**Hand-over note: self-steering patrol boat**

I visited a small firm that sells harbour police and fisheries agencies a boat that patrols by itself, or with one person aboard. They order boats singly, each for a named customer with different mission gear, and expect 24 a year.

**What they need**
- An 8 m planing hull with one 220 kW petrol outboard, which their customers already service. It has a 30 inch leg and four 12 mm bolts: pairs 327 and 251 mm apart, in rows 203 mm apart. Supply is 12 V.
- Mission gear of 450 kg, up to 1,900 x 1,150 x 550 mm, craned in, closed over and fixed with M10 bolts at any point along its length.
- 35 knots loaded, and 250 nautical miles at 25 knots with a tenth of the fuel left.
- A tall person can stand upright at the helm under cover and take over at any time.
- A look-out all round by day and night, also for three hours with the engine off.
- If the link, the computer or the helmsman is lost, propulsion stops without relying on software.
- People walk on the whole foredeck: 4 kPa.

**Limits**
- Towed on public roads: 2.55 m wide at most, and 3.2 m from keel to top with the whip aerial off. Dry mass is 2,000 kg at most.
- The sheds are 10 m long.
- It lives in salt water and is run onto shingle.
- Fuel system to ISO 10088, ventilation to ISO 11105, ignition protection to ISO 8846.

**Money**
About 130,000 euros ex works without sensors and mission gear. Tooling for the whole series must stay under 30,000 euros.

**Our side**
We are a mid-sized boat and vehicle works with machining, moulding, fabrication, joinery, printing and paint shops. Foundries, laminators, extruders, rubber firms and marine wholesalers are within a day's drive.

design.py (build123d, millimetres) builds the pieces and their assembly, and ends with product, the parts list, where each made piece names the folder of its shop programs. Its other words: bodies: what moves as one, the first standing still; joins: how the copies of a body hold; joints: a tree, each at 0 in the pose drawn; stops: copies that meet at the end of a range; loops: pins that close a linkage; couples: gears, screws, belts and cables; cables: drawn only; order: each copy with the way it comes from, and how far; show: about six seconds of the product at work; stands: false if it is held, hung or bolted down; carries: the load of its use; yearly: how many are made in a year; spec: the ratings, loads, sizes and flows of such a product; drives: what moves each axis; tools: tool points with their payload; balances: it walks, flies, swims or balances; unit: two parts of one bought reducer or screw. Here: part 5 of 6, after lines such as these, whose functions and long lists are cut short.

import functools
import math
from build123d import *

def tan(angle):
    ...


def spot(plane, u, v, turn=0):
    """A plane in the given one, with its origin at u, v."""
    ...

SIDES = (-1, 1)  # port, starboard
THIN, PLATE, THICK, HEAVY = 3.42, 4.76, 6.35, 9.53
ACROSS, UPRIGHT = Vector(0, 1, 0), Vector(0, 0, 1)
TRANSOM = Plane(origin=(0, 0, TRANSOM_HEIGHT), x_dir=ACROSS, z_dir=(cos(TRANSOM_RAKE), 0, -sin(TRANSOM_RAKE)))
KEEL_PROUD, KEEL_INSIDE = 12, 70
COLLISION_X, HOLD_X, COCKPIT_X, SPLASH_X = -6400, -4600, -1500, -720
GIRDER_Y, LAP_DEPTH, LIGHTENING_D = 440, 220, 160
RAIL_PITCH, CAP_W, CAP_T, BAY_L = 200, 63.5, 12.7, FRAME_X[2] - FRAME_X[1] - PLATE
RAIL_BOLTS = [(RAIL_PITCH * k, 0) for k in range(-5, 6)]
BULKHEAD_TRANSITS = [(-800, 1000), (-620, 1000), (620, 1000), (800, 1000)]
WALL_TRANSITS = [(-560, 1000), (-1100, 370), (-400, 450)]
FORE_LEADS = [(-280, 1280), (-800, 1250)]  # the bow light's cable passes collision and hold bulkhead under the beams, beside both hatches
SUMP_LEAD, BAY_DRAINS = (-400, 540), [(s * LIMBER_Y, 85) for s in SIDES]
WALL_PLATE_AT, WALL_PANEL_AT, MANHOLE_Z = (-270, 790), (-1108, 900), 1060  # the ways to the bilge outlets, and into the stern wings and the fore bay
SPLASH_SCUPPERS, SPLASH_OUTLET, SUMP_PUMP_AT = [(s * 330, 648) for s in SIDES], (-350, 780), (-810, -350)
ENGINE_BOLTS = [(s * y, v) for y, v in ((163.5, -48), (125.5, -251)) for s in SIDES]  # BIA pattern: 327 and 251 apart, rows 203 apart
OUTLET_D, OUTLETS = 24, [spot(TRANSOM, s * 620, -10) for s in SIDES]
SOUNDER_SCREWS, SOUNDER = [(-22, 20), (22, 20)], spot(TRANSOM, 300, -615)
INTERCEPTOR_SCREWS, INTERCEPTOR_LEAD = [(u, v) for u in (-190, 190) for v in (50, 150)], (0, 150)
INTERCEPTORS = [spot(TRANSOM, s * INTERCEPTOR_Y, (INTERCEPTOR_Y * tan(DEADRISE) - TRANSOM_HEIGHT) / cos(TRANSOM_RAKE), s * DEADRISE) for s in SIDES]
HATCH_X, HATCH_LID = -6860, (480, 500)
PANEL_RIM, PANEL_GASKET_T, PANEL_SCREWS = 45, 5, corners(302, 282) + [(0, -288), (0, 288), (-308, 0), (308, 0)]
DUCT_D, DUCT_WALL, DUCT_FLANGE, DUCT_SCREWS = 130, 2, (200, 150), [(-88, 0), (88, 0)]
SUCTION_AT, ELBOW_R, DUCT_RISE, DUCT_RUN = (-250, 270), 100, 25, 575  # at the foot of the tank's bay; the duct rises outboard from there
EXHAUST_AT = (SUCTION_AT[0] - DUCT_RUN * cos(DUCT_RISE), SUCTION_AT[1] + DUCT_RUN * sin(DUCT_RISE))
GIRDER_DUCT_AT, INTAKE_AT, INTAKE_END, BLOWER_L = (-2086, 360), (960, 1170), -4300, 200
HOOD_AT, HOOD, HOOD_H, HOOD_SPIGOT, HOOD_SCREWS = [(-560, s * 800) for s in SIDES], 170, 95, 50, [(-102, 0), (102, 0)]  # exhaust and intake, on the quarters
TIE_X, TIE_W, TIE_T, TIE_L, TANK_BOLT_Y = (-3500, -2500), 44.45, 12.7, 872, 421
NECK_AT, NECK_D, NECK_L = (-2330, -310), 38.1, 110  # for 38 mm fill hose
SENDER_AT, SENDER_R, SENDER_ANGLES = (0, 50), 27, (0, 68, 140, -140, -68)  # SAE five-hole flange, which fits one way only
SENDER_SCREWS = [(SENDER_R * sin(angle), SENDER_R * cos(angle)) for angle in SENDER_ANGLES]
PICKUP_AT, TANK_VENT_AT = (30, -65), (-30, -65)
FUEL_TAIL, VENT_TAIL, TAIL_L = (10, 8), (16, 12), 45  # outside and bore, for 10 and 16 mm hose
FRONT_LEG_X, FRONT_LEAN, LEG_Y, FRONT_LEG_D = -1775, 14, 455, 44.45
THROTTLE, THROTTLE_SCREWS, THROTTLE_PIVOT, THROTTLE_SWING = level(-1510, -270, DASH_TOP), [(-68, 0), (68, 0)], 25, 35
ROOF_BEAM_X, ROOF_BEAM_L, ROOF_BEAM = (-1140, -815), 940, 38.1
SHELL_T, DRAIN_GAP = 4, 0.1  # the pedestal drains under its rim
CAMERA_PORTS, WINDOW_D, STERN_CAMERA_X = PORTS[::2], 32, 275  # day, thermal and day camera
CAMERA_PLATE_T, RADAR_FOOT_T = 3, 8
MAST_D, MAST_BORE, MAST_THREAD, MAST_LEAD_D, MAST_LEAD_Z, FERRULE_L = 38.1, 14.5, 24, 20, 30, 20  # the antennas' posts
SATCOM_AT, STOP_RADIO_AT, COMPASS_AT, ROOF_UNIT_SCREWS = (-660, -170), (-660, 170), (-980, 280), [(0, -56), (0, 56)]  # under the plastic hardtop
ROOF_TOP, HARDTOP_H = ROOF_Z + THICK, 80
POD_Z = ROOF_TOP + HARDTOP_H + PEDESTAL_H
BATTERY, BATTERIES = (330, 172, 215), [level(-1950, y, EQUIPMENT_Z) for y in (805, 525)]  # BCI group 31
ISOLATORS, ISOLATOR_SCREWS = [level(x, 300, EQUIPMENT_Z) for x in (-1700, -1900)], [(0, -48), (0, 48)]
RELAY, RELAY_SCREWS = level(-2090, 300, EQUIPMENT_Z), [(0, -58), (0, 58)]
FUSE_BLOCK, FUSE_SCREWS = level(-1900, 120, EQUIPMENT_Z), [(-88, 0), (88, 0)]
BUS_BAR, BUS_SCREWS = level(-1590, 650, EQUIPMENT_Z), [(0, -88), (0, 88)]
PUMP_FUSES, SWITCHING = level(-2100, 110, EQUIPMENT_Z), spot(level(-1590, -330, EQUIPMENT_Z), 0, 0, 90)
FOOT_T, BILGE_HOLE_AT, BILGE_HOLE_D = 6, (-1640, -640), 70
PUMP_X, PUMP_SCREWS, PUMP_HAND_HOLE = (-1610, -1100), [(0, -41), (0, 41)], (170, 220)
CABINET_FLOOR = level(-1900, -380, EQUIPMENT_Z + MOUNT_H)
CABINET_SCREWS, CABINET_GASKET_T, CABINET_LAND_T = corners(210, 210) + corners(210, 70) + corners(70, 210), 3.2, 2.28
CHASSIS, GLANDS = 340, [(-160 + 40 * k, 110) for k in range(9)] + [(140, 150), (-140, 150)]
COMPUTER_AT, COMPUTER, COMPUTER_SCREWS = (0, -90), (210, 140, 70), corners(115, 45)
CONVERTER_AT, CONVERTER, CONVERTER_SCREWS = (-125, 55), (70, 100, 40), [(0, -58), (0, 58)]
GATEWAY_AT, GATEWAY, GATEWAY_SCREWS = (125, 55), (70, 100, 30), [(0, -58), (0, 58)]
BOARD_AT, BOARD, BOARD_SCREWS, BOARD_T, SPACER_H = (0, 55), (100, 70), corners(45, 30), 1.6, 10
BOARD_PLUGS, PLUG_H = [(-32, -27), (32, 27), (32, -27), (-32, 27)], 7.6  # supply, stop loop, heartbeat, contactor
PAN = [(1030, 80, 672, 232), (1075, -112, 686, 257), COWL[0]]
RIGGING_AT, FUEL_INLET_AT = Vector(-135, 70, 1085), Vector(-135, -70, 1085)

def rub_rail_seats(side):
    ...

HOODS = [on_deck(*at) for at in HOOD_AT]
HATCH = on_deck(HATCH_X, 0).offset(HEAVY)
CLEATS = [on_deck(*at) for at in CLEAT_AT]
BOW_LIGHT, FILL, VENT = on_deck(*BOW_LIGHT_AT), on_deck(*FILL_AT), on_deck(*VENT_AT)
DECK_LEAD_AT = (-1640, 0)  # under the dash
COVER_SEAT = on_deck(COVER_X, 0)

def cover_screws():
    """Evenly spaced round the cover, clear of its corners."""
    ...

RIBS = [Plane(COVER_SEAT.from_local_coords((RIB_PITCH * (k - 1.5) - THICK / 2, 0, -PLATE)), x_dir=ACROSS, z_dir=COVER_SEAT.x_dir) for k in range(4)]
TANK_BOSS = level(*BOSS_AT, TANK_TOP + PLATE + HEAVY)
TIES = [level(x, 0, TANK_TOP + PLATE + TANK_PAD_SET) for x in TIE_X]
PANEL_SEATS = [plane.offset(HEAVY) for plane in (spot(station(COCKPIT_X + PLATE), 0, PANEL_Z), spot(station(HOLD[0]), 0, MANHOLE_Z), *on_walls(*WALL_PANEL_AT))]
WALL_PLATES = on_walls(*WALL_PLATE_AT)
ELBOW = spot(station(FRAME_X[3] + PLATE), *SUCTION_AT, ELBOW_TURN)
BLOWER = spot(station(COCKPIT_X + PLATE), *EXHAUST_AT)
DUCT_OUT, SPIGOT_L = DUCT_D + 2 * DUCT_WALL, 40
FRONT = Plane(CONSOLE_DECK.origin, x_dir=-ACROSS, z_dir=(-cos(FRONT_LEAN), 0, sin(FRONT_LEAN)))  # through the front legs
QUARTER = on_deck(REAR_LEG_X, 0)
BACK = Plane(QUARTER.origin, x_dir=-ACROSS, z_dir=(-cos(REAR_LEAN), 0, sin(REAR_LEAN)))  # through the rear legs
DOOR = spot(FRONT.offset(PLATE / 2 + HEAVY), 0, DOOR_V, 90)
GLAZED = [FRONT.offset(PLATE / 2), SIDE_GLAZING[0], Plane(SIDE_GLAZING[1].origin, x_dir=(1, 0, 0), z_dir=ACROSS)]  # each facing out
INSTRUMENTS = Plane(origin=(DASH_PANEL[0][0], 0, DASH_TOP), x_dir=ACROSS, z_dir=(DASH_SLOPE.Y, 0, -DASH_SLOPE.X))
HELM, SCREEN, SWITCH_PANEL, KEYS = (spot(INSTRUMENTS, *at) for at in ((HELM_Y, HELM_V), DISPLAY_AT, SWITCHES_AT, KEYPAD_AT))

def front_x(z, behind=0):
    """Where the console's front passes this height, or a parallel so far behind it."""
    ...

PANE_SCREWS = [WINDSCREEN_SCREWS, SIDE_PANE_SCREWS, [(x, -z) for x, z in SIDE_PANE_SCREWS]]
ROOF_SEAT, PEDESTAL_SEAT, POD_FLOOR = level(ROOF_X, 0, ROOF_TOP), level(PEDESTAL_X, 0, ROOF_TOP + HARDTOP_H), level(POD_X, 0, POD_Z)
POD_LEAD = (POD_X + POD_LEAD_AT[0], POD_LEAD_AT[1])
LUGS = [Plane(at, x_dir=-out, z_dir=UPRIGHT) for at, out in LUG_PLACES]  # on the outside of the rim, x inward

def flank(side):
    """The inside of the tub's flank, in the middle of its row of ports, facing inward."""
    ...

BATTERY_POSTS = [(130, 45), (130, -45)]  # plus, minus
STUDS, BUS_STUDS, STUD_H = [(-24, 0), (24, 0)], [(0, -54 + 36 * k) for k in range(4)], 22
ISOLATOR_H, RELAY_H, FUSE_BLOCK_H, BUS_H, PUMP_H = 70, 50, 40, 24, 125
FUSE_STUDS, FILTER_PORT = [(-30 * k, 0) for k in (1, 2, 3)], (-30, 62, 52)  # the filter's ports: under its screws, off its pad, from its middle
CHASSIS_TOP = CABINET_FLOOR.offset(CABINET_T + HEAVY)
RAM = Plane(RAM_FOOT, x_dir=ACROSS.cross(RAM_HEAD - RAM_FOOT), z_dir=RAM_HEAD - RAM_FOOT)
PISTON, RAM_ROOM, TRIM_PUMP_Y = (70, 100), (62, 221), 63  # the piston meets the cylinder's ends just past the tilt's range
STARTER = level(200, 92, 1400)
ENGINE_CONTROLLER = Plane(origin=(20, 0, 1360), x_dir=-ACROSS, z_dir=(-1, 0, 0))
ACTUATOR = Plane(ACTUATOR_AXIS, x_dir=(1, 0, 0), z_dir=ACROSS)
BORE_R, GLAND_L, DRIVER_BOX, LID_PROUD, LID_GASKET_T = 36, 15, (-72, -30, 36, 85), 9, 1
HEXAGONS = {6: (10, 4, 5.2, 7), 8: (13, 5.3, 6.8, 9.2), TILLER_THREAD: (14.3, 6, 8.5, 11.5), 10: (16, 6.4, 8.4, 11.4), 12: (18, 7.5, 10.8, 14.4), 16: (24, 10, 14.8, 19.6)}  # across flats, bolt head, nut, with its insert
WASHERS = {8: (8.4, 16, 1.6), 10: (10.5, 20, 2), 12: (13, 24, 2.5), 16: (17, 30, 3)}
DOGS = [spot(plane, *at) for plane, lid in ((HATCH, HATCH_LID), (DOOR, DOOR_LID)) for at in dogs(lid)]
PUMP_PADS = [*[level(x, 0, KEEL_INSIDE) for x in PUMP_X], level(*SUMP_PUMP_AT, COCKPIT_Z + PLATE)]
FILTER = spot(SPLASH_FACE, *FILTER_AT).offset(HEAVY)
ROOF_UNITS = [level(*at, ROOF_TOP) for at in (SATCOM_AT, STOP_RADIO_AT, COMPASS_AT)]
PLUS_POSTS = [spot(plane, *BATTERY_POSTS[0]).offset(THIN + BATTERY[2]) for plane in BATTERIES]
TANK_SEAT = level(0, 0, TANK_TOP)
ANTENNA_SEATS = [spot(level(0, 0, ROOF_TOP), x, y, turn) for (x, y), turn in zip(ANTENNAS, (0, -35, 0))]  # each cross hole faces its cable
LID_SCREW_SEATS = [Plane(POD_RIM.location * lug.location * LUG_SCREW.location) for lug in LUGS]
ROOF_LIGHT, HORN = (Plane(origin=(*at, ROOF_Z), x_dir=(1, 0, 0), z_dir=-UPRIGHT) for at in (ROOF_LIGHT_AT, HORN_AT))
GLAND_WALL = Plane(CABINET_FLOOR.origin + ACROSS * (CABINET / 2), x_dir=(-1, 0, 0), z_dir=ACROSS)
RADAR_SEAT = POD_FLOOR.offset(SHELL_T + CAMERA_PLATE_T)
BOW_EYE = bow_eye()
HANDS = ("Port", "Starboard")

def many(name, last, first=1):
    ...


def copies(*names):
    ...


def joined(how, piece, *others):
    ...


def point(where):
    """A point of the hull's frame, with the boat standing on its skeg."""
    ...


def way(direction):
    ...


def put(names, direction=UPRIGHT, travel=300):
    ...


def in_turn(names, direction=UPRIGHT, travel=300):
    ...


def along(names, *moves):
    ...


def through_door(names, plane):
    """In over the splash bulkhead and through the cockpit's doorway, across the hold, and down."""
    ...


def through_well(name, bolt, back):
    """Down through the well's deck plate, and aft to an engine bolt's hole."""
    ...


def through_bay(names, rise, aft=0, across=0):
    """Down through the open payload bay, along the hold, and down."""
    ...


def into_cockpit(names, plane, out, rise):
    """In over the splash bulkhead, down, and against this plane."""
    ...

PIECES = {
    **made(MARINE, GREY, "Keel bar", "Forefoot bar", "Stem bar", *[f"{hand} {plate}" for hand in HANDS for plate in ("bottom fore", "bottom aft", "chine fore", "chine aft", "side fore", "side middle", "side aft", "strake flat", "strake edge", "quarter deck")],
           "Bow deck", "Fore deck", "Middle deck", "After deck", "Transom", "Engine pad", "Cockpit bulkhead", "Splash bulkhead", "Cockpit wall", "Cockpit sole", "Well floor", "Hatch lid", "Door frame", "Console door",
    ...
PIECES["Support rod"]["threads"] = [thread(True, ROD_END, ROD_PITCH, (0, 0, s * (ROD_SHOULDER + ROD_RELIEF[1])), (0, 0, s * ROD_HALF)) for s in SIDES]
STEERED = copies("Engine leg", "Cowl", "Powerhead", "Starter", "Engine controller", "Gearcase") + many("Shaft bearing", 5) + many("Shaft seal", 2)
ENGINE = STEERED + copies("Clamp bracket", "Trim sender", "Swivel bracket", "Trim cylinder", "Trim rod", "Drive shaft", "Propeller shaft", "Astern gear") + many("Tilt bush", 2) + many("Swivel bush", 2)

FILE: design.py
DRIVE_TRAIN = copies("Actuator housing", "Actuator stator", "Actuator brake", "Position sensor") + many("Rotor bearing", 2) + many("End gland", 2) + many("Guide bush", 2) + many("Scraper", 2)
ELECTRONICS = copies("Actuator driver", "Actuator gasket", "Actuator lid") + many("Driver screw", 4) + many("Actuator lid screw", 8)
BODIES = {
    "hull": [],
    "swivel bracket": copies("Swivel bracket", "Support rod", "Actuator shaft") + many("Swivel bush", 2) + many("Rod spacer", 2) + many("Support arm", 2) + [f"{end} {piece}-{k}" for end in ("Rod", "Arm") for piece in ("washer", "nut") for k in (1, 2)],
    "engine": STEERED + copies("Tiller sleeve", "Tiller washer", "Tiller bolt", "Tiller nut"),
    "propeller": copies("Propeller shaft", "Propeller", "Propeller nut"),
    "crankshaft": copies("Drive shaft"),
    "astern gear": copies("Astern gear"),
    "trim cylinder": copies("Trim cylinder"),
    "trim rod": copies("Trim rod"),
    "steering carriage": DRIVE_TRAIN + ELECTRONICS + copies("Pivot plate") + many("Pivot bolt", 4),
    "slide block": copies("Slide block"),
    "steering rotor": copies("Actuator rotor"),
    "port blade": ["Interceptor carriage-1", "Interceptor blade-1"],
    "starboard blade": ["Interceptor carriage-2", "Interceptor blade-2"],
    "scanner": copies("Radar spindle", "Radar antenna"),
    "wheel": copies("Wheel"),
    "throttle lever": copies("Throttle lever"),
    "hatch": copies("Hatch lid") + many("Hinge leaf", 2) + many("Leaf screw", 4) + many("Leaf nut", 4),
    "door": copies("Console door") + many("Hinge leaf", 4, 3) + many("Leaf screw", 8, 5) + many("Leaf nut", 8, 5),
    **{f"dog {k}": [f"Dog-{k}"] for k in range(1, len(DOGS) + 1)},
}

# Welds are MIG in the hull and the tank and TIG on the console and the cabinet; glue is marine polyurethane, contact cement for rubber, and solvent cement for the pod's lugs and panes.
# Every fitting on shell, deck and roof, and the lenses in the pod's nose and tail, are bedded in sealant. Screws in tapped holes go in with a locking thread sealant, which also keeps stainless off aluminium.
JOINS = [
    *joined("weld", "Forefoot bar", "Keel bar", "Stem bar"), *joined("weld", "Stem bar", "Eye-1"),
    *joined("weld", "Transom", "Keel bar", "Engine pad", "Eye-2", "Eye-3"),
    *joined("weld", "Fore deck", "Bow deck", "Middle deck", "Fore deck stiffener-1", "Fore deck stiffener-2", "Bow beam", "Collision bulkhead", "Cleat pad-1", "Cleat pad-2"),
    *joined("weld", "Middle deck", "After deck", *many("Cover ledge", 2), *many("Carling", 2), *many("Hold beam", 2), "Hold bulkhead"),
    *joined("weld", "Payload cover", *many("Cover rib", len(RIBS))),
    *joined("weld", "After deck", "Hold deck stiffener-1", "Hold deck stiffener-2", "Cover ledge-2", *many("Carling", 2), *many("Cradle beam", 2), "After beam", "Cockpit bulkhead", "Cleat pad-3", "Cleat pad-4", "Console front", "Dash"),
    *joined("weld", "Bow deck", "Hatch frame"),
    *[join for place in ("Bow", "After") for join in joined("weld", f"{place} beam", f"{place} frame")],
    *joined("weld", "Keel bar", "Pump pad-1", "Pump pad-2"),
    *joined("weld", "Cockpit sole", "Cockpit bulkhead", "Pump pad-3"),
    *[join for k, wall in enumerate(("Cockpit bulkhead", "Hold bulkhead", *many("Cockpit wall", 2)), 1) for join in joined("weld", f"Panel frame-{k}", wall, f"Panel land-{k}") + joined("glue", f"Panel gasket-{k}", f"Panel frame-{k}")],
    *joined("weld", "Splash bulkhead", "Cockpit sole", "Well floor", "Filter pad"),
    *joined("weld", "Engine pad", "Well floor", *many("Cockpit wall", 2)),
    *joined("glue", "Hold frame", *many("Tank chock", 2)), *joined("glue", "After frame", *many("Tank chock", 4, 3)),
    *joined("weld", "Tank shell", *many("Tank end", 2), *many("Tank baffle", 3)),
    *joined("weld", "Tank top", "Tank shell", *many("Tank end", 2), *many("Tank baffle", 3), "Tank boss", "Filler neck"),
    *joined("weld", "Equipment deck", *many("Battery tray", 2), *many("Hold girder", 2), "After frame", "Cockpit bulkhead"),
    *joined("weld", "Console front", "Door frame", "Dash", "Roof plate"),
    *joined("weld", "Roof plate", *many("Roof beam", 2), *many("Antenna post", 3)),
    *joined("weld", "Cabinet body", "Cabinet back", "Gland plate"), *joined("weld", "Cabinet rim", "Cabinet body", "Cabinet back", "Gland plate", "Cabinet land"),
    *joined("press", "Actuator housing", "Actuator stator", "Actuator brake", "Position sensor", *many("End gland", 2)),
    *joined("press", "End gland-1", "Guide bush-1", "Scraper-1"), *joined("press", "End gland-2", "Guide bush-2", "Scraper-2"),
    *joined("clamp", "Start fuses", "Battery-1"), *joined("clamp", "House fuses", "Battery-2"),
    *joined("glue", "Windscreen seal", "Console front"), *joined("glue", "Cover gasket", *many("Cover ledge", 2)), *joined("weld", *many("Cover ledge", 2)),
    *joined("glue", "Hatch gasket", "Hatch frame"), *joined("glue", "Door gasket", "Door frame"),
    *joined("glue", "Cabinet gasket", "Cabinet rim"),
    *joined("glue", "Hardtop seal", "Roof plate"), *joined("glue", "Pod tub", "Pod seal", *many("Pod lug", 4), *many("Pod pane", 2), "Stern camera"),
]
HOLD_FRAMES = ("Hold bulkhead", "Hold frame", "Cradle frame", "After frame")
for k, hand in enumerate(HANDS, 1):
    bottom_fore, bottom_aft, chine_fore, chine_aft, side_fore, side_middle, side_aft, quarter = (f"{hand} {plate}" for plate in ("bottom fore", "bottom aft", "chine fore", "chine aft", "side fore", "side middle", "side aft", "quarter deck"))
    JOINS += [
        *joined("weld", bottom_fore, "Stem bar", "Forefoot bar", bottom_aft, chine_fore, f"{hand} strake flat", f"{hand} strake edge", "Collision bulkhead", "Bow frame", "Hold bulkhead", f"Fore girder-{k}", f"Hold girder-{k}", f"Hold stiffener-{k}",
                f"Inner fore stiffener-{k}", f"Inner hold stiffener-{k}", f"Outer fore stiffener-{k}", f"Peak stiffener-{k}"),
        *joined("weld", bottom_aft, "Keel bar", chine_aft, f"{hand} strake flat", f"{hand} strake edge", "Hold frame", "Cradle frame", "After frame", "Cockpit bulkhead", "Splash bulkhead", "Transom",
                f"Hold girder-{k}", f"Hold stiffener-{k}", f"Stern stiffener-{k}", f"Inner hold stiffener-{k}", f"Inner stern stiffener-{k}", f"Cockpit wall-{k}", f"Wing frame-{k}"),
        *joined("weld", f"Inner fore stiffener-{k}", "Collision bulkhead", "Bow frame", "Hold bulkhead"),
        *joined("weld", f"Outer fore stiffener-{k}", "Bow frame", "Hold bulkhead"), *joined("weld", f"Peak stiffener-{k}", "Collision bulkhead"),
        *[join for name in ("Hold stiffener", "Inner hold stiffener") for join in joined("weld", f"{name}-{k}", *HOLD_FRAMES, "Cockpit bulkhead")],
        *joined("weld", f"Stern stiffener-{k}", "Cockpit bulkhead", f"Wing frame-{k}", "Transom"), *joined("weld", f"Inner stern stiffener-{k}", "Cockpit bulkhead", "Splash bulkhead", "Transom", "Engine pad", "Well floor"),
        *joined("weld", f"{hand} strake flat", f"{hand} strake edge"),
        *joined("weld", chine_aft, chine_fore, side_middle, side_aft, "Transom"),
        *joined("weld", side_fore, "Stem bar", chine_fore, "Collision bulkhead", f"Fore stringer-{k}", "Bow deck", "Fore deck"),
        *joined("weld", side_middle, side_fore, side_aft, chine_fore, "Bow frame", "Hold bulkhead", "Hold frame", "Cradle frame", f"Fore stringer-{k}", f"Hold stringer-{k}", "Fore deck", "Middle deck"),
        *joined("weld", side_aft, "After frame", "Cockpit bulkhead", f"Wing frame-{k}", f"Hold stringer-{k}", "Transom", "After deck", quarter),
        *joined("weld", f"Fore girder-{k}", "Collision bulkhead", "Bow frame", "Hold bulkhead"),
        *joined("weld", f"Hold girder-{k}", *HOLD_FRAMES, "Cockpit bulkhead"),
        *joined("weld", f"Cockpit wall-{k}", "Cockpit bulkhead", "Splash bulkhead", f"Wing frame-{k}", "Transom", "Cockpit sole", "Well floor", "After deck", quarter),
        *joined("weld", quarter, "After deck", "Transom", f"Rear leg-{k}"),
        *joined("weld", f"Front leg-{k}", "After deck", "Console front", f"Console side-{k}", "Roof plate"),
        *joined("weld", f"Console side-{k}", "After deck", "Dash", f"Middle leg-{k}"),
        *joined("weld", f"Rear leg-{k}", *many("Back board", 2), f"Grab rail-{k}"),
        *joined("weld", "Roof plate", f"Middle leg-{k}", f"Rear leg-{k}", f"Grab rail-{k}"),
        *joined("weld", f"Carling-{k}", "Hold bulkhead", f"Hold beam-{k}", f"Cradle beam-{k}", "After beam", *many("Cover ledge", 2)), *joined("weld", f"Hold beam-{k}", "Hold frame"), *joined("weld", f"Cradle beam-{k}", "Cradle frame"),
        *[join for n in range(3) for join in joined("weld", f"Rail cap-{3 * k - 2 + n}", f"Hold girder-{k}", *HOLD_FRAMES[n:n + 2])],
        *[join for n in (1, 2) for join in joined("weld", f"Tank bearer-{2 * k - 2 + n}", f"Hold girder-{k}", *HOLD_FRAMES[n:n + 2])],
        *joined("weld", f"Hold girder-{k}", f"Tank lug-{k}", f"Tank lug-{k + 2}"),
        *joined("glue", f"Tank cushion-{k}", *many("Tank bearer", 2 * k, 2 * k - 1)), *joined("glue", f"Tie cushion-{k}", f"Tank tie-{k}"),
        *joined("glue", f"Hold girder-{k}", *many("Flotation block", 3 * k, 3 * k - 2)), *joined("glue", f"Side sole-{k}", *many("Rail cap", 3 * k, 3 * k - 2)),
        *joined("glue", f"Battery strap-{k}", *many("Battery pad", 5 * k - 2, 5 * k - 4)), *joined("glue", f"Battery tray-{k}", *many("Battery pad", 5 * k, 5 * k - 1)),
        *joined("glue", f"Pod pane-{k}", f"Thermal window-{k}", *many("Day window", 2 * k, 2 * k - 1)),
        *joined("glue", f"Side seal-{k}", f"Console side-{k}"),
    ]

AFT, AHEAD, DOWN = Vector(1, 0, 0), Vector(-1, 0, 0), -UPRIGHT
OUT = [ACROSS * s for s in SIDES]


def both(steps):
    """The same steps to port and to starboard."""
    return [step for k, hand in enumerate(HANDS, 1) for step in steps(k, hand, OUT[k - 1])]


def hung(name, lid, gasket, plane, k):
    """A lid gets its hinges on the bench, and is then screwed to its frame and dogged."""
    screws = lambda piece: many(piece, 4 * k, 4 * k - 3)
    return [{"group": name, "steps": [put(lid), *[put([f"Hinge base-{n}", f"Hinge leaf-{n}"], plane.z_dir, 60) for n in (2 * k - 1, 2 * k)], put(screws("Leaf screw"), plane.z_dir, 40), put(screws("Leaf nut"), -plane.z_dir, 30)]},
            put(gasket, plane.z_dir), put(f"@{name}", plane.z_dir), put(screws("Hinge screw"), plane.z_dir, 40), *[put([f"Dog post-{n}", f"Dog-{n}"], plane.z_dir, 60) for n in (2 * k - 1, 2 * k)]]


ORDER = [
    # The hull, upright on its keel
    put("Keel bar"), put("Forefoot bar", AHEAD), put("Stem bar", AHEAD),
    *both(lambda k, hand, out: [put(f"{hand} bottom fore", out + DOWN), put(f"{hand} bottom aft", out + DOWN), put(f"{hand} chine aft", UPRIGHT + AFT * 0.1), put(f"{hand} chine fore", UPRIGHT),
                                put(f"{hand} strake edge", out), put(f"{hand} strake flat", DOWN)]),
    put([f"{name}-{k}" for name in ("Hold stiffener", "Stern stiffener", "Outer fore stiffener", "Peak stiffener", "Inner fore stiffener", "Inner hold stiffener", "Inner stern stiffener", "Pump pad") for k in (1, 2)]),
    put(["Collision bulkhead", "Bow frame", "Hold bulkhead", "Hold frame", "Cradle frame", "After frame", "Cockpit bulkhead"], travel=1500),
    put(many("Fore girder", 2) + many("Hold girder", 2) + many("Cockpit wall", 2), travel=1300),
    put(["Splash bulkhead", *many("Wing frame", 2)], travel=1500), put(many("Tank bearer", 4) + many("Rail cap", 6), travel=900), put(many("Tank lug", 4), travel=900),
    *both(lambda k, hand, out: [put([f"Fore stringer-{k}", f"Hold stringer-{k}"], out), *in_turn([f"{hand} side {part}" for part in ("fore", "middle", "aft")], out, 1300)]),
    put("Engine pad", TRANSOM.z_dir), put("Transom", TRANSOM.z_dir),
    put(["Cockpit sole", "Well floor"], UPRIGHT, 1000), put(["Pump pad-3", "Filter pad"], UPRIGHT + AFT * 0.02, 1000),
    *[along(f"Panel {piece}-{k}", seat.z_dir * 100, (0, 0, 900)) for k, seat in enumerate(PANEL_SEATS, 1) for piece in ("frame", "land")],
    put("Eye-1", BOW_EYE.z_dir), put(many("Eye", 3, 2), TRANSOM.z_dir),
    *[along(names, (150, 0, 0), (0, 0, 1300)) for names in ("Duct elbow", many("Duct screw", 2))],
    {"group": "equipment deck", "steps": [put("Equipment deck"), put(many("Battery tray", 2))]}, put("@equipment deck", travel=900),
    *both(lambda k, hand, out: [along(many("Flotation block", 3 * k, 3 * k - 2), out * (CAP_W + 2), (0, 0, 345), out * -200, (0, 0, 900)), put(f"Side sole-{k}", travel=900)]),
    # Deck and console; the fore deck's seams are welded from inside, through the manhole
    put(["Bow beam", *many("Hold beam", 2), *many("Cradle beam", 2), "After beam"]), put(many("Fore deck stiffener", 2) + many("Hold deck stiffener", 2) + many("Carling", 2)), *in_turn(many("Cover ledge", 2), COVER_SEAT.z_dir),
    {"group": "fore deck", "steps": [put("Fore deck"), put(many("Cleat pad", 2), DOWN)]},
    {"group": "after deck", "steps": [put("After deck"), put(many("Cleat pad", 4, 3), DOWN)]},
    put("@fore deck"), put("Bow deck", UPRIGHT + AHEAD * 0.1), put("Middle deck", UPRIGHT + AFT * 0.1), put("@after deck", UPRIGHT + AFT * 0.1), put([f"{hand} quarter deck" for hand in HANDS], QUARTER.z_dir), put("Hatch frame"),
    put(many("Front leg", 2) + many("Rear leg", 2)), put("Console front", FRONT.z_dir), put("Door frame", FRONT.z_dir), put("Dash", AFT + UPRIGHT * 0.2, 200),
    *both(lambda k, hand, out: [put(f"Console side-{k}", out), put(f"Middle leg-{k}", out), put(f"Grab rail-{k}", AFT)]),
    put(many("Back board", 2), -BACK.z_dir), put("Roof plate"), put(many("Roof beam", 2) + many("Antenna post", 3)),
    # After painting: the fore bay's fittings, the tank and the payload sole, through the open bay
    along(many("Bay drain", 2), (400, 0, 0), (0, 0, 1500)),
    along("Bulkhead gland-1", (-60, 0, 0), (HATCH_X - COLLISION_X + 60, -FORE_LEADS[0][0], 0), (0, 0, 400)), along("Bulkhead gland-2", (60, 0, 0), (300, -FORE_LEADS[1][0], 0), (0, 0, 400)),
    *[along(names, (400, 0, 0), (0, 0, 900)) for names in ("Panel gasket-2", "Access panel-2", many("Panel screw", len(PANEL_SCREWS)))],
    {"group": "tank", "steps": [put("Tank shell"), put(many("Tank baffle", 3) + many("Tank end", 2), travel=500), put("Tank top"), put(["Tank boss", "Filler neck"]),
                                put(["Level sender", "Fuel pickup", "Tank vent"], travel=500), put(many("Sender screw", 5), travel=40)]},
    *[through_bay(f"Tank cushion-{k}", 500, -200) for k in (1, 2)], through_bay(many("Tank chock", 2), 300), through_bay(many("Tank chock", 4, 3), 300, -200), through_bay("@tank", 540, -200),
    *[step for k in (1, 2) for step in ({"group": f"tie {k}", "steps": [put(f"Tank tie-{k}"), put(f"Tie cushion-{k}", DOWN)]}, put(f"@tie {k}", travel=1000))],
    put(many("Tank washer", 4), travel=1000), put(many("Tank bolt", 4), travel=1000),
    *[through_bay(names, 100, 105) for names in ("Payload sole", many("Payload rail", 2), many("Rail screw", 2 * len(RAIL_BOLTS)))],
    # Electrics, through the cockpit's doorway
    put(many("Transit", 4), AFT, 60), put(many("Transit", 7, 5), ACROSS, 60), put(many("Transit", 10, 8), -ACROSS, 60), put(["Transit-11", "Bilge grommet"], travel=60),
    along("Duct grommet", (-900, 0, 0), (-600, -INTAKE_AT[0], 0), (0, 0, 600)), along("Bulkhead gland-3", (60, 0, 0), (0, 100, 600), (2400, 0, 0)),
    *[along(names, (0, 0, 920), (3200, 0, 0)) for names in ("Bilge pump-1", many("Pump screw", 2))],
    *[{"group": f"strap {k}", "steps": [put(f"Battery strap-{k}"), put(many("Battery pad", 5 * k - 2, 5 * k - 4), DOWN)]} for k in (1, 2)],
    *[through_door(names, plane) for k, plane in enumerate(BATTERIES, 1) for names in (many("Battery pad", 5 * k, 5 * k - 1), f"Battery-{k}", f"@strap {k}", many("Strap screw", 2 * k, 2 * k - 1), ("Start fuses", "House fuses")[k - 1])],
    *[through_door(names, plane) for name, plane, k in (("Pump fuses", PUMP_FUSES, 6), ("Bus bar", BUS_BAR, 5), ("Charging relay", RELAY, 3), ("Isolator-2", ISOLATORS[1], 2), ("Isolator-1", ISOLATORS[0], 1), ("Fuse block", FUSE_BLOCK, 4), ("Switching module", SWITCHING, 7))
      for names in (name, many("Equipment screw", 2 * k, 2 * k - 1))],
    {"group": "cabinet", "steps": [put("Cabinet body"), put(["Cabinet back", "Gland plate"]), put("Cabinet rim"), put("Cabinet land"), put(many("Gland", len(GLANDS)), ACROSS, 60)]},
    {"group": "chassis", "steps": [put("Chassis plate"), put(["Computer", "Converter", "Gateway", *many("Board spacer", 4)]), put(many("Module screw", 8), travel=100), put("Stop board"), put(many("Board screw", 4), travel=60)]},
    *[through_door(names, CABINET_FLOOR) for names in (many("Shock mount", 4), "@cabinet", "@chassis", many("Mount screw", 4), "Cabinet gasket", "Cabinet lid", many("Cabinet screw", len(CABINET_SCREWS)))],
    *[along(names, (0, 0, 950), (2400, 0, 0)) for names in ("Bilge pump-2", many("Pump screw", 4, 3))],
    *[along(names, (0, 0, 540), (2400, 0, 0)) for names in ("Deck plate-1", many("Deck plate screw", 4))],
    # The blower goes into the port wing; then the cockpit's panels are shut
    *[along(names, (200, 0, 0), (0, 0, WALL_PANEL_AT[1] - EXHAUST_AT[1]), (0, -EXHAUST_AT[0], 0), (0, 0, 250), (2400, 0, 0)) for names in ("Blower", many("Duct screw", 4, 3))],
    *[into_cockpit(names, PANEL_SEATS[0], 300, 247) for names in ("Panel gasket-1", "Access panel-1")],
    *[into_cockpit(f"Panel knob-{k}", PANEL_SEATS[0], 300, 100 - v) for k, (_, v) in enumerate(PANEL_SCREWS, 1)],
    *[into_cockpit(names, PANEL_SEATS[k - 1], 300, 352) for k in (3, 4) for names in (f"Panel gasket-{k}", f"Access panel-{k}", many("Panel screw", (k - 1) * len(PANEL_SCREWS), (k - 2) * len(PANEL_SCREWS) + 1))],
    *[along(names, (0, 0, 500), (0, 300, 0), (2400, 0, 0)) for names in ("Bilge pump-3", many("Pump screw", 6, 5))],
    *[along(names, (150, 0, 0), (0, 0, 400), (2400, 0, 0)) for names in ([*many("Scupper", 4, 3), "Bilge outlet-3", "Fuel filter"], many("Scupper screw", 4) + many("Filter screw", 2))],
    *[along(names, plane.z_dir * 100, (0, 0, 900)) for k, plane in enumerate(WALL_PLATES, 3) for names in (f"Deck plate-{k}", many("Deck plate screw", 4 * k, 4 * k - 3))],
    *[put(names, plane.z_dir, 120) for k, plane in enumerate(HOODS, 1) for names in (f"Vent hood-{k}", many("Vent screw", 2 * k, 2 * k - 1))],
    # Deck fittings, glazing and helm
    *both(lambda k, hand, out: [put(f"{hand} rub rail", out), put(f"Side seal-{k}", out), put(f"Side pane-{k}", out)]),
    *[put(f"Rub rail screw-{k}", seat.z_dir, 50) for k, seat in enumerate(rub_rail_seats(-1) + rub_rail_seats(1), 1)],
    {"group": "cover", "steps": [put("Payload cover"), put(many("Cover rib", len(RIBS)), DOWN)]},
    put("Cover gasket"), put("@cover", COVER_SEAT.z_dir), *[put(f"Cover screw-{k}", seat.z_dir, 40) for k, seat in enumerate(cover_screws(), 1)],

    *[step for k, plane in enumerate(CLEATS, 1) for step in (put(f"Cleat-{k}", plane.z_dir), put(many("Cleat screw", 2 * k, 2 * k - 1), plane.z_dir, 100))],
    put("Bow light", BOW_LIGHT.z_dir), put(many("Bow light screw", 2), BOW_LIGHT.z_dir, 80), put("Deck vent", VENT.z_dir), put("Deck fill", FILL.z_dir), put(many("Fill screw", 3), FILL.z_dir, 60),
    *hung("hatch", "Hatch lid", "Hatch gasket", HATCH, 1), *hung("door", "Console door", "Door gasket", DOOR, 2),
    *in_turn(["Windscreen seal", "Windscreen"], AHEAD),
    *[put(many("Pane screw", sum(map(len, PANE_SCREWS[:k + 1])), sum(map(len, PANE_SCREWS[:k])) + 1), plane.z_dir, 40) for k, plane in enumerate(GLAZED)],
    *in_turn(["Keypad", many("Keypad screw", 2), ["Helm unit", "Wheel"], "Display", ["Switch panel", "Stop button"]], INSTRUMENTS.z_dir, 150), put(many("Dash screw", 9), INSTRUMENTS.z_dir, 150),
    *[along(names, (0, 0, 200), (250, 0, 0), (0, -1000, 0)) for names in (["Throttle base", "Throttle lever"], many("Throttle screw", 2))],
    along("Helm seat", BACK.z_dir * 60, (0, 0, 95), (0, 1200, 0)), along(many("Bolster", 2), BACK.z_dir * 60, (0, -1200, 0)), put(many("Seat screw", 8), -BACK.z_dir, 60),
    # Roof
    put(["Satcom", "Stop radio", "Compass"]), put(many("Roof unit screw", 6), travel=80),
    put("Hardtop seal"), put("Hardtop"), put("Roof grommet"), put(["Whip", "Masthead light"]), put(many("Receiver", 2)), *[along(names, (0, 0, -60), (250, 0, 0), (0, -1200, 0)) for names in (["Roof light", "Horn"], many("Roof screw", 4))],
    {"group": "pod", "steps": [put("Pedestal"), put("Pod tub"), *[put(names, flank(s).z_dir, 100) for k, s in enumerate(SIDES, 1) for names in (f"Pod pane-{k}", [f"Thermal window-{k}", *many("Day window", 2 * k, 2 * k - 1)])],
                               along("Camera array", (40, 0, 0), (0, 0, 300)), along("Stern camera", (-40, 0, 0), (0, 0, 300)),
                               put(["Radar base", "Radar spindle", "Radar antenna"]), put(many("Pod post", 4), DOWN), put(many("Radar screw", 4)),
                               *[put(f"Pod lug-{k}", lug.x_dir + UPRIGHT * 0.5, 40) for k, lug in enumerate(LUGS, 1)], put("Pod seal"), put("Pod lid"),
                               *[put(f"Pod lid screw-{k}", seat.z_dir, 40) for k, seat in enumerate(LID_SCREW_SEATS, 1)]]},
    put("@pod"), put(many("Pod screw", 4), DOWN, 60),
    # Transom, engine and steering
    put([*many("Scupper", 2), "Depth sounder", *many("Bilge outlet", 2), "Drain plug", *many("Anode", 2)], TRANSOM.z_dir),
    *[put([f"Interceptor {piece}-{k}" for piece in ("housing", "carriage", "blade")], TRANSOM.z_dir) for k in (1, 2)],
    put(many("Transom screw", 6) + many("Anode screw", 4) + many("Interceptor screw", 8), TRANSOM.z_dir, 120),
    {"group": "actuator", "steps": [put(DRIVE_TRAIN + ["Actuator shaft", "Actuator rotor"]), *in_turn(["Actuator driver", many("Driver screw", 4), "Actuator gasket", "Actuator lid", many("Actuator lid screw", 8)], AHEAD, 60)]},
    {"group": "link", "steps": in_turn(["Tiller sleeve", "Pivot plate", "Slide block", "Tiller washer", "Tiller bolt"], travel=60)},
    {"group": "engine", "steps": [
        put(ENGINE), put("Propeller", AFT), put("Propeller nut", AFT, 100),
        put("Support rod", OUT[0], 600), *both(lambda k, hand, out: [put(f"Rod spacer-{k}", out, 110)]), put("Support arm-1", OUT[0], 100),
        along("@actuator", (0, 60, 0), (-300, 0, 0)), put("Support arm-2", OUT[1], 100),
        *both(lambda k, hand, out: [put([f"Rod {piece}-{k}", f"Arm {piece}-{k}"], out, 60) for piece in ("washer", "nut")]),
        along("@link", (0, 0, 43.5), (0, -600, 0)), along("Tiller nut", (0, 0, -19), (0, -600, 0)), along(many("Pivot bolt", 4), (0, 0, 27), (-150, 0, 0))]},
    put("@engine", TRANSOM.z_dir, 600),
    *[through_well(f"Engine {piece}-{k}", bolt, 130) for k, bolt in enumerate(ENGINE_BOLTS, 1) for piece in ("washer", "bolt")],
    put(many("Engine washer", 8, 5), TRANSOM.z_dir, 60), put(many("Engine nut", 4), TRANSOM.z_dir, 60),
    put("Deck plate-2", travel=3200), put(many("Deck plate screw", 8, 5), travel=3200),
]

RED, GREEN, SHEATH, DATA, HOSE = "#b3261e plastic", "#2e7d32 plastic", "black rubber", "#2f5d9a plastic", "#d9d9d2 plastic"


def cable(d, finish, *points, body="hull", loop_to=None):
    """Straight runs from point to point, with a bend of three and a half diameters' radius at each; a free loop may lead on to (body, point, direction)."""
    points = [Vector(where) for where in points]
    ways = [(b - a).normalized() for a, b in zip(points, points[1:])]
    through = [(body, points[0], ways[0])]
    for corner, before, after in zip(points[1:], ways, ways[1:]):
        reach = 3.5 * d * tan(before.get_angle(after) / 2)
        through += [(body, corner - before * reach, before), (body, corner + after * reach, after)]
    through += [(body, points[-1], ways[-1]), *([loop_to] if loop_to else [])]
    return {"d": d, "finish": finish, "through": [[carrier, point(where), way(direction)] for carrier, where, direction in through]}


def lead(plane, u, v, start, end):
    """A terminal and a point clear of it, both on the plane's normal."""
    return [plane.from_local_coords((u, v, start)), plane.from_local_coords((u, v, end))]


def minus(battery, rise):
    return stud_on(BATTERIES[battery], BATTERY_POSTS[1], THIN + BATTERY[2], rise)


def plus(battery, k, rise):
    """The stud of the k-th fuse on a battery's plus post."""
    return stud_on(PLUS_POSTS[battery], FUSE_STUDS[k], STUD_H, rise)


def stud_on(plane, at, height, rise):
    return lead(plane, *at, height + STUD_H, height + STUD_H + rise)


def isolator(k, side, rise):
    return stud_on(ISOLATORS[k], STUDS[side], ISOLATOR_H, rise)


def bus(k, rise):
    return stud_on(BUS_BAR, BUS_STUDS[k], BUS_H, rise)


def fuse(k, rise):
    """The k-th terminal of the fuse block: its starboard, port and middle rows, each from forward."""
    return lead(FUSE_BLOCK, -63 + 18 * (k % 8), (25, -25, 0)[k // 8], FUSE_BLOCK_H, FUSE_BLOCK_H + rise)


def always(k, rise):
    """The k-th terminal of the pumps' fuse box: a way, supply, return and three more ways."""
    return lead(PUMP_FUSES, -22 + 22 * (k % 3), (20, -20)[k // 3], FUSE_BLOCK_H, FUSE_BLOCK_H + rise)


def switched(k, rise):
    """The k-th terminal of the switching module: its forward and after rows, each from port."""
    return lead(SWITCHING, -64 + 32 * (k % 5), (18, -18)[k // 5], FUSE_BLOCK_H, FUSE_BLOCK_H + rise)


def gland(k, outside, inside):
    return lead(GLAND_WALL, *GLANDS[k], -inside, outside)


def on_module(at, size, u, v, rise):
    return lead(spot(CHASSIS_TOP, *at), u, v, size[2], size[2] + rise)


def from_computer(k, u, outside):
    """From a socket in the computer's face, out through a gland."""
    socket = CHASSIS_TOP.from_local_coords((COMPUTER_AT[0] + u, COMPUTER_AT[1] + COMPUTER[1] / 2, 56))
    inside, clear = gland(k, outside, 45)
    return [socket, socket + ACROSS * 30, inside, clear, clear + UPRIGHT * 200]


def from_above(top, k, outside):
    """From a plug that stands on a module or on the board, out through a gland."""
    return [top, (top.X, top.Y, GLAND_WALL.origin.Z + GLANDS[k][1]), *gland(k, outside, 35)]


def board_plug(k):
    return CHASSIS_TOP.from_local_coords((BOARD_AT[0] + BOARD_PLUGS[k][0], BOARD_AT[1] + BOARD_PLUGS[k][1], SPACER_H + BOARD_T + PLUG_H))


def aft_through(k, dy, dz, ahead=60):
    """Through a transit of the cockpit bulkhead."""
    y, z = BULKHEAD_TRANSITS[k]
    return [(COCKPIT_X - ahead, y + dy, z + dz), (COCKPIT_X + 120, y + dy, z + dz)]


def through_wall(side, k, dx, dz, before, after):
    x, z = WALL_TRANSITS[k]
    return [(x + dx, side * (GIRDER_Y + before), z + dz), (x + dx, side * (GIRDER_Y - after), z + dz)]


def up_leg(side, dx, dy, height):
    """Up a front leg, and so far above the roof plate."""
    return [(front_x(z) + dx, side * LEG_Y + dy, z) for z in (FRONT.origin.Z - 90, ROOF_TOP + height)]


def up_console(dx, dy, height):
    return [(DECK_LEAD_AT[0] + dx, dy, z) for z in (1250, height)]


def to_antenna(k, aside=0):
    return lead(ANTENNA_SEATS[k], 0, aside, MAST_LEAD_Z, HARDTOP_H - FERRULE_L)


def over_beams(y):
    return [(x, y, OVER_BEAMS) for x in (ROOF_BEAM_X[0] - 110, ROOF_BEAM_X[1] + 35)]


def roof_socket(k, half):
    """In the fore face of a unit under the hardtop."""
    return [ROOF_UNITS[k].from_local_coords((-half - ahead, 0, 22)) for ahead in (25, 0)]


def to_pod(dy):
    return [(POD_LEAD[0], dy, z) for z in (ROOF_TOP + 35, POD_Z + 50)]


OVER_BEAMS = ROOF_TOP + 52
PUMP_Z = KEEL_INSIDE + HEAVY
RIGGING = through_wall(1, 0, 0, 8, 70, 55)

# Rails, each with an insulated return to the bus bar:
# - Engine rail: start battery, 12 V, 300 A terminal fuse, 500 A isolator, 50 mm2; starter 250 A, trim pump 110 A. The alternator gives 70 A, and reaches the house battery by the charging relay, on 25 mm2 with a 125 A fuse at each battery.
# - Standby rail, always live: house battery, 30 A terminal fuse, 6 mm2, pump fuses; three bilge pumps of 4 A on their float switches, and the switching module.
# - Switching module: outputs for the blower 6 A, horn 3 A, bow, masthead and roof light 0.3 A each, and the isolators' coils; inputs for the mode key and the tank's sender, whose level it puts on the CAN. Keypad and computer command it.
# - House rail: house battery, 12 V, 125 A terminal fuse, isolator, 100 A fuse block, 25 mm2; wheel, throttle, keypad and display 3 A; sounder, compass, gateway and stop board 1 A, each on a fuse of its own; stop radio through the helm panel.
# - Drive rail: from the house rail through the 80 A contactor; steering actuator 60 A peak on 10 mm2 (driver, brake and position sensor are in it), interceptors 5 A each (drivers in their housings).
# - Autonomy rail: the converter, 12 V 12 A; computer 4 A, radar 2 A, cameras 2 A, satellite terminal 0.6 A. Nothing that the helmsman needs hangs on it.
# The CAN's pair lies in each unit's cable, and all meet in the fuse block's junction. Wheel and throttle command the drives directly; the computer is a second station, behind the gateway.
# Stop button, lanyard switch and the stop radio's contact lie in series with the stop board's relay, which also needs the computer's heartbeat; when it drops, the contactor opens and the engine's run line falls.
# At manual the mode key stands in for the heartbeat and the radio's contact. Turned on, it starts the blower, and the module closes both isolators after a purge of four minutes.
# The tank lies on rubber, so a 10 mm2 wire bonds it to the hull and the deck fill (ISO 10088), from a screw of the sender to a bolt of a tie
# Rigging hose, steering cable, fuel hose and the trim pump's lead hang in free loops, long enough for full tilt at either lock
# All that lies open in the hold is ignition-protected to ISO 8846; the cabinet is sealed, with one cable in each gland.
# Leads to lamps, pumps and units have all their cores in one sheath. Hoses are drawn up to their tails; their clips, the cables' plugs, the sleeves in the legs and the ties every 450 are left out
CABLES = [
    # Batteries
    cable(14, RED, *plus(0, 0, 90), *isolator(0, 0, 200)[::-1]),
    cable(14, SHEATH, *minus(0, 60), *bus(3, 250)[::-1]),
    cable(11, RED, *plus(1, 0, 50), *isolator(1, 1, 190)[::-1]),
    cable(11, SHEATH, *minus(1, 50), *bus(0, 240)[::-1]),
    cable(11, RED, *isolator(1, 0, 50), *fuse(0, 95)[::-1]),
    cable(11, SHEATH, *bus(1, 60), (-1540, 590, 775), (-1620, 200, 775), *fuse(7, 66)[::-1]),
    cable(11, RED, *plus(0, 1, 50), (-2114, 760, 975), *stud_on(RELAY, STUDS[0], RELAY_H, 230)[::-1]),
    cable(11, RED, *plus(1, 1, 70), *stud_on(RELAY, STUDS[1], RELAY_H, 250)[::-1]),
    cable(4, SHEATH, *lead(RELAY, 0, -30, RELAY_H, RELAY_H + 55), (-1990, 200, 760), *fuse(1, 40)[::-1]),
    cable(7, RED, *plus(1, 2, 28), *always(1, 200)[::-1]),
    cable(7, SHEATH, *always(2, 36), *fuse(16, 36)[::-1]),
    cable(7, SHEATH, *always(3, 70), (-2060, 10, 690), (-1740, -10, 690), *switched(4, 60)[::-1]),
    cable(5, DATA, *switched(9, 90), *fuse(23, 40)[::-1]),
    cable(4, DATA, *lead(ISOLATORS[1], 0, -24, ISOLATOR_H, ISOLATOR_H + 25), *lead(ISOLATORS[0], -8, -24, ISOLATOR_H + 25, ISOLATOR_H)),
    cable(5, DATA, *lead(ISOLATORS[0], 8, -24, ISOLATOR_H, 170), *switched(3, 130)[::-1]),
    cable(5, DATA, *switched(8, 420), *up_console(-14, 0, 1530), *lead(SWITCH_PANEL, 0, -50, -110, -50)),
    # Engine and drives
    cable(14, RED, *isolator(0, 1, 240), *aft_through(2, -16, 0, 90), (RIGGING[0][0] - 9, 604, 1000), (RIGGING[0][0] - 9, RIGGING[0][1], 1000)),
    cable(14, SHEATH, *bus(2, 285), *aft_through(2, 16, 0, 25), (RIGGING[0][0] + 9, 636, 1000), (RIGGING[0][0] + 9, RIGGING[0][1], 1000)),
    cable(7, DATA, *fuse(6, 310), *aft_through(2, 0, 20), (RIGGING[0][0], 620, 1020), (RIGGING[0][0], RIGGING[0][1], 1020)),
    cable(48, SHEATH, *RIGGING, (-700, 225, 900), (-610, 95, 950), loop_to=("engine", RIGGING_AT, (1, 0, -0.25))),
    cable(13, SHEATH, *fuse(5, 290), *aft_through(2, 0, -24), *through_wall(1, 0, 0, -25, 180, 35), (-590, 290, 730), (-530, 220, 730), loop_to=("steering carriage", ACTUATOR.from_local_coords((DRIVER_BOX[0] - LID_PROUD, 0, 40)), AFT)),
    cable(8, SHEATH, *fuse(4, 340), (-1680, 760, 1050), *aft_through(3, 0, 15), (SPLASH_X - 60, 760, 700), *lead(INTERCEPTORS[1], *INTERCEPTOR_LEAD, -150, 0)),
    cable(8, SHEATH, *fuse(15, 300), (-1660, -760, 1020), *aft_through(0, 8, 20), (-1300, -900, 1030), (-1150, -930, 880), (SPLASH_X + 90, -930, 620), *lead(INTERCEPTORS[0], *INTERCEPTOR_LEAD, -150, 0)),
    cable(14, RED, (-97, 70, 1095), (-40, 70, 1095), (60, 140, 1095), (200, 92, 1140), STARTER.origin, body="engine"),
    cable(7, DATA, (-104, 50, 1095), (-60, 40, 1095), *[ENGINE_CONTROLLER.from_local_coords((0, v, 18)) for v in (-200, -100)], body="engine"),
    cable(10, SHEATH, (-100, -70, 1090), (75, -60, 1090), (75, -60, 1170), body="engine"),
    cable(8, SHEATH, *[RAM.from_local_coords((u, TRIM_PUMP_Y, 165)) for u in (32, 70)], (110, 300, 660), (120, 300, 820), body="trim cylinder", loop_to=("engine", (190, 140, PAN[0][0]), UPRIGHT)),
    # Pumps, blower, sensors and lights
    cable(6, SHEATH, *always(5, 34), (-2030, 52, 740), (-1960, 50, 690), (PUMP_X[0] - 40, 30, 700), *lead(PUMP_PADS[0], 0, 0, 400, HEAVY + PUMP_H)),
    cable(6, SHEATH, *always(0, 380), (-1690, 790, 1070), *aft_through(3, -15, -10), *through_wall(1, 1, 0, 24, 130, 130), *lead(PUMP_PADS[1], 0, 0, 260, HEAVY + PUMP_H)),
    cable(6, SHEATH, *always(4, 56), (-2040, 28, 690), (PUMP_X[0] - 40, 5, 700), (PUMP_X[0], -60, SUMP_LEAD[1]), *[(x, *SUMP_LEAD) for x in (COCKPIT_X - 90, -900)], PUMP_PADS[2].from_local_coords((-28, -16, 65))),
    cable(6, SHEATH, *switched(5, 270), (-1600, -560, 1060), (-1660, -816, 1060), *aft_through(0, -22, 0, 90), (-1365, -830, 800), *[BLOWER.from_local_coords((0, v, 130)) for v in (160, DUCT_FLANGE[1] / 2 - 2)]),
    cable(6, DATA, *fuse(2, 380), (-1700, 820, 1090), *aft_through(3, 15, -10), (SPLASH_X + 60, 740, 600), *through_wall(1, 2, 0, 0, 120, 80), *lead(SOUNDER, 0, 0, -120, 0)),
    cable(5, SHEATH, *switched(2, 235), (-2200, -250, 940), *lead(TANK_BOSS, *SENDER_AT, 320, 16)),
    cable(6, SHEATH, *switched(0, 330), *[(x, *FORE_LEADS[1]) for x in (-1800, HOLD_X - 150)], *[(x, *FORE_LEADS[0]) for x in (COLLISION_X + 150, -7120)], *lead(BOW_LIGHT, 0, 0, -140, -15)),
    cable(5, SHEATH, *switched(7, 470), *up_leg(-1, -5, 11, 48), *lead(ROOF_LIGHT, 0, 0, -THICK - 48, -12)),
    cable(5, SHEATH, *switched(1, 420), *up_leg(-1, 5, 10, 22), *lead(HORN, 0, 0, -THICK - 26, -12)),
    cable(4, SHEATH, *switched(6, 400), *up_leg(-1, 6, -11, 22), *over_beams(-432), (-690, -429, ROOF_TOP + 30), *to_antenna(0, -4)),
    # Cabinet
    cable(7, SHEATH, *from_above(on_module(CONVERTER_AT, CONVERTER, 12, 30, 0)[0], 7, 110), *fuse(9, 100)[::-1]),
    cable(7, DATA, *from_above(on_module(GATEWAY_AT, GATEWAY, -18, 10, 0)[0], 1, 110), *fuse(13, 100)[::-1]),
    cable(6, SHEATH, *from_above(board_plug(3), 5, 110), *fuse(10, 100)[::-1]),
    cable(5, RED, *from_above(board_plug(0), 9, 110), *fuse(8, 140)[::-1]),
    cable(5, RED, *on_module(CONVERTER_AT, CONVERTER, -12, -30, 55), *on_module(COMPUTER_AT, COMPUTER, -72, 40, 25)[::-1]),
    cable(5, DATA, *on_module(GATEWAY_AT, GATEWAY, 0, -30, 65), *on_module(COMPUTER_AT, COMPUTER, 72, 40, 25)[::-1]),
    cable(4, DATA, *on_module(COMPUTER_AT, COMPUTER, 24, 40, 20), board_plug(2) + UPRIGHT * 71, board_plug(2)),
    # Helm
    cable(7, DATA, *fuse(14, 400), *up_console(0, 12, 1600), *lead(HELM, 0, 0, -150, -85)),
    cable(6, DATA, *lead(HELM, -25, 0, -85, -125), *lead(THROTTLE, 0, 0, -75, -40)),
    cable(6, SHEATH, *from_above(board_plug(1), 3, 70), *up_console(0, -12, 1560), *lead(SWITCH_PANEL, 0, 0, -110, -50)),
    cable(6, SHEATH, *fuse(22, 420), *up_console(16, 14, 1590), *lead(SCREEN, 0, 0, -130, -50)),
    cable(5, DATA, *lead(SCREEN, 80, -50, -50, -90), *lead(KEYS, 0, 0, -70, -25)),
    # Roof
    cable(7, DATA, *from_computer(2, 78, 60), *up_leg(1, -6, -7, 35), (-1500, 330, ROOF_TOP + 35), *to_pod(5), RADAR_SEAT.from_local_coords((-83, 5, 50 - SHELL_T - CAMERA_PLATE_T))),
    cable(7, DATA, *from_computer(4, 0, 130), *up_leg(-1, -10, 0, 25), (-1540, -330, ROOF_TOP + 25), (-1480, -150, ROOF_TOP + 30), *to_pod(-5), POD_FLOOR.from_local_coords((-420, -5, 50))),
    cable(5, DATA, *[POD_FLOOR.from_local_coords((x, y, 50)) for x, y in ((100, 165), (160, 165), (200, 0), (STERN_CAMERA_X - 35, 0))]),
    cable(6, SHEATH, *from_computer(6, -40, 60), *up_leg(-1, -2, -8, 34), *over_beams(-422), (-690, -422, ROOF_TOP + 30), *to_antenna(0, 3)),
    cable(6, DATA, *from_above(on_module(COMPUTER_AT, COMPUTER, 96, 40, 0)[0], 10, 45), (-1760, -135, 1100), (-1790, -430, 1215), *up_leg(-1, 11, 2, 22), (-1400, -380, ROOF_TOP + 22), *over_beams(SATCOM_AT[1]), *roof_socket(0, 47)),
    cable(4, SHEATH, *from_computer(0, 100, 45), *up_leg(1, 6, 8, 30), *to_antenna(1)),
    cable(4, SHEATH, *from_computer(8, -92, 60), *up_leg(1, -4, 6, 48), (-1490, 350, ROOF_TOP + 48), *over_beams(380), (-715, 425, ROOF_TOP + 30), *to_antenna(2)),
    cable(5, DATA, *fuse(12, 480), *up_leg(1, 4, -10, 22), (-1480, 370, ROOF_TOP + 22), (-1250, 280, OVER_BEAMS), (-1090, 280, OVER_BEAMS), *roof_socket(2, 30)),
    cable(5, SHEATH, *lead(SWITCH_PANEL, 0, 50, -50, -120), *up_console(-16, 16, 1640)[::-1], (-1870, 400, 1270), *up_leg(1, -12, 1, 20), (-1545, 400, ROOF_TOP + 16), (-1540, 250, ROOF_TOP + 16), (-1320, STOP_RADIO_AT[1], ROOF_TOP + 16), *over_beams(STOP_RADIO_AT[1]), *roof_socket(1, 48)),
    # The blower draws from the foot of the tank's bay and blows overboard. Fresh air passes the starboard wing, which traps spray, and is led to the hold's fore end
    cable(DUCT_D, HOSE, ELBOW.from_local_coords((0, -ELBOW_R, ELBOW_R)), (ELBOW.origin.X + ELBOW_R, *EXHAUST_AT), BLOWER.offset(-SPIGOT_L).origin),
    cable(DUCT_D, HOSE, BLOWER.offset(BLOWER_L).origin, *lead(HOODS[0], 0, 0, (EXHAUST_AT[1] - HOODS[0].origin.Z) / HOODS[0].z_dir.Z, -HOOD_SPIGOT)),
    cable(DUCT_D, HOSE, (COCKPIT_X + SPIGOT_L, *INTAKE_AT), (INTAKE_END, *INTAKE_AT)),
    # Fuel and bilge hoses
    cable(48, SHEATH, *lead(TANK_SEAT, *NECK_AT, PLATE + NECK_L, 290), (-2380, -880, 990), *lead(FILL, 0, 0, -260, -80)),
    cable(22, SHEATH, *lead(TANK_BOSS, *TANK_VENT_AT, TAIL_L, 370), (-2250, 700, 1020), *lead(VENT, 0, 0, -290, -TAIL_L - 2)),
    cable(16, SHEATH, *lead(TANK_BOSS, *PICKUP_AT, TAIL_L, 150), (-2165, -260, 780), (-2165, -760, 800), *aft_through(0, 0, -12, 160), (-1000, -690, 1035), (-560, -690, 1035), *through_wall(-1, 0, 0, 0, 110, 50),
          *[FILTER.from_local_coords((-FILTER_PORT[2] - u, *FILTER_PORT[:2])) for u in (100, 30)]),
    cable(16, SHEATH, *[FILTER.from_local_coords((FILTER_PORT[2] + u, *FILTER_PORT[:2])) for u in (30, 95)], (-600, 20, 780), (-530, 10, 760), loop_to=("engine", FUEL_INLET_AT, (1, 0, -0.2))),
    cable(25, HOSE, (PUMP_X[0] - 62, 0, PUMP_Z + 40), (-1860, 0, PUMP_Z + 40), (-1860, -200, 430), (-1860, -600, 430), (*BILGE_HOLE_AT, 520), (*BILGE_HOLE_AT, 1000), aft_through(1, 0, 0)[1], (SPLASH_X - 100, -620, 960), *lead(OUTLETS[0], 0, 0, -300, -60)),
    cable(25, HOSE, (PUMP_X[1] - 62, 0, PUMP_Z + 40), (-1290, 0, PUMP_Z + 40), (-1290, 100, 300), *through_wall(1, 1, 0, -8, 210, 180)[::-1], (SPLASH_X - 120, 650, 720), *lead(OUTLETS[1], 0, 0, -300, -60)),
    cable(25, HOSE, *[PUMP_PADS[2].from_local_coords((u, 0, HEAVY + 40)) for u in (-62, -155)], *[(x, *SPLASH_OUTLET) for x in (SUMP_PUMP_AT[0] - 155, SPLASH_X + PLATE - 60)]),
    # The tank's bond
    cable(6, GREEN, *lead(spot(TANK_BOSS, *SENDER_AT), *SENDER_SCREWS[-1], 8, 36), *lead(TIES[1], 0, -TANK_BOLT_Y, 44, TIE_T + WASHERS[10][2] + HEXAGONS[10][1])),
]

product = {
    "name": "Autonomous centre-console patrol boat, 8 m",
    "yearly": 24,
    "pieces": PIECES,
    "bodies": BODIES,
    "joins": JOINS,
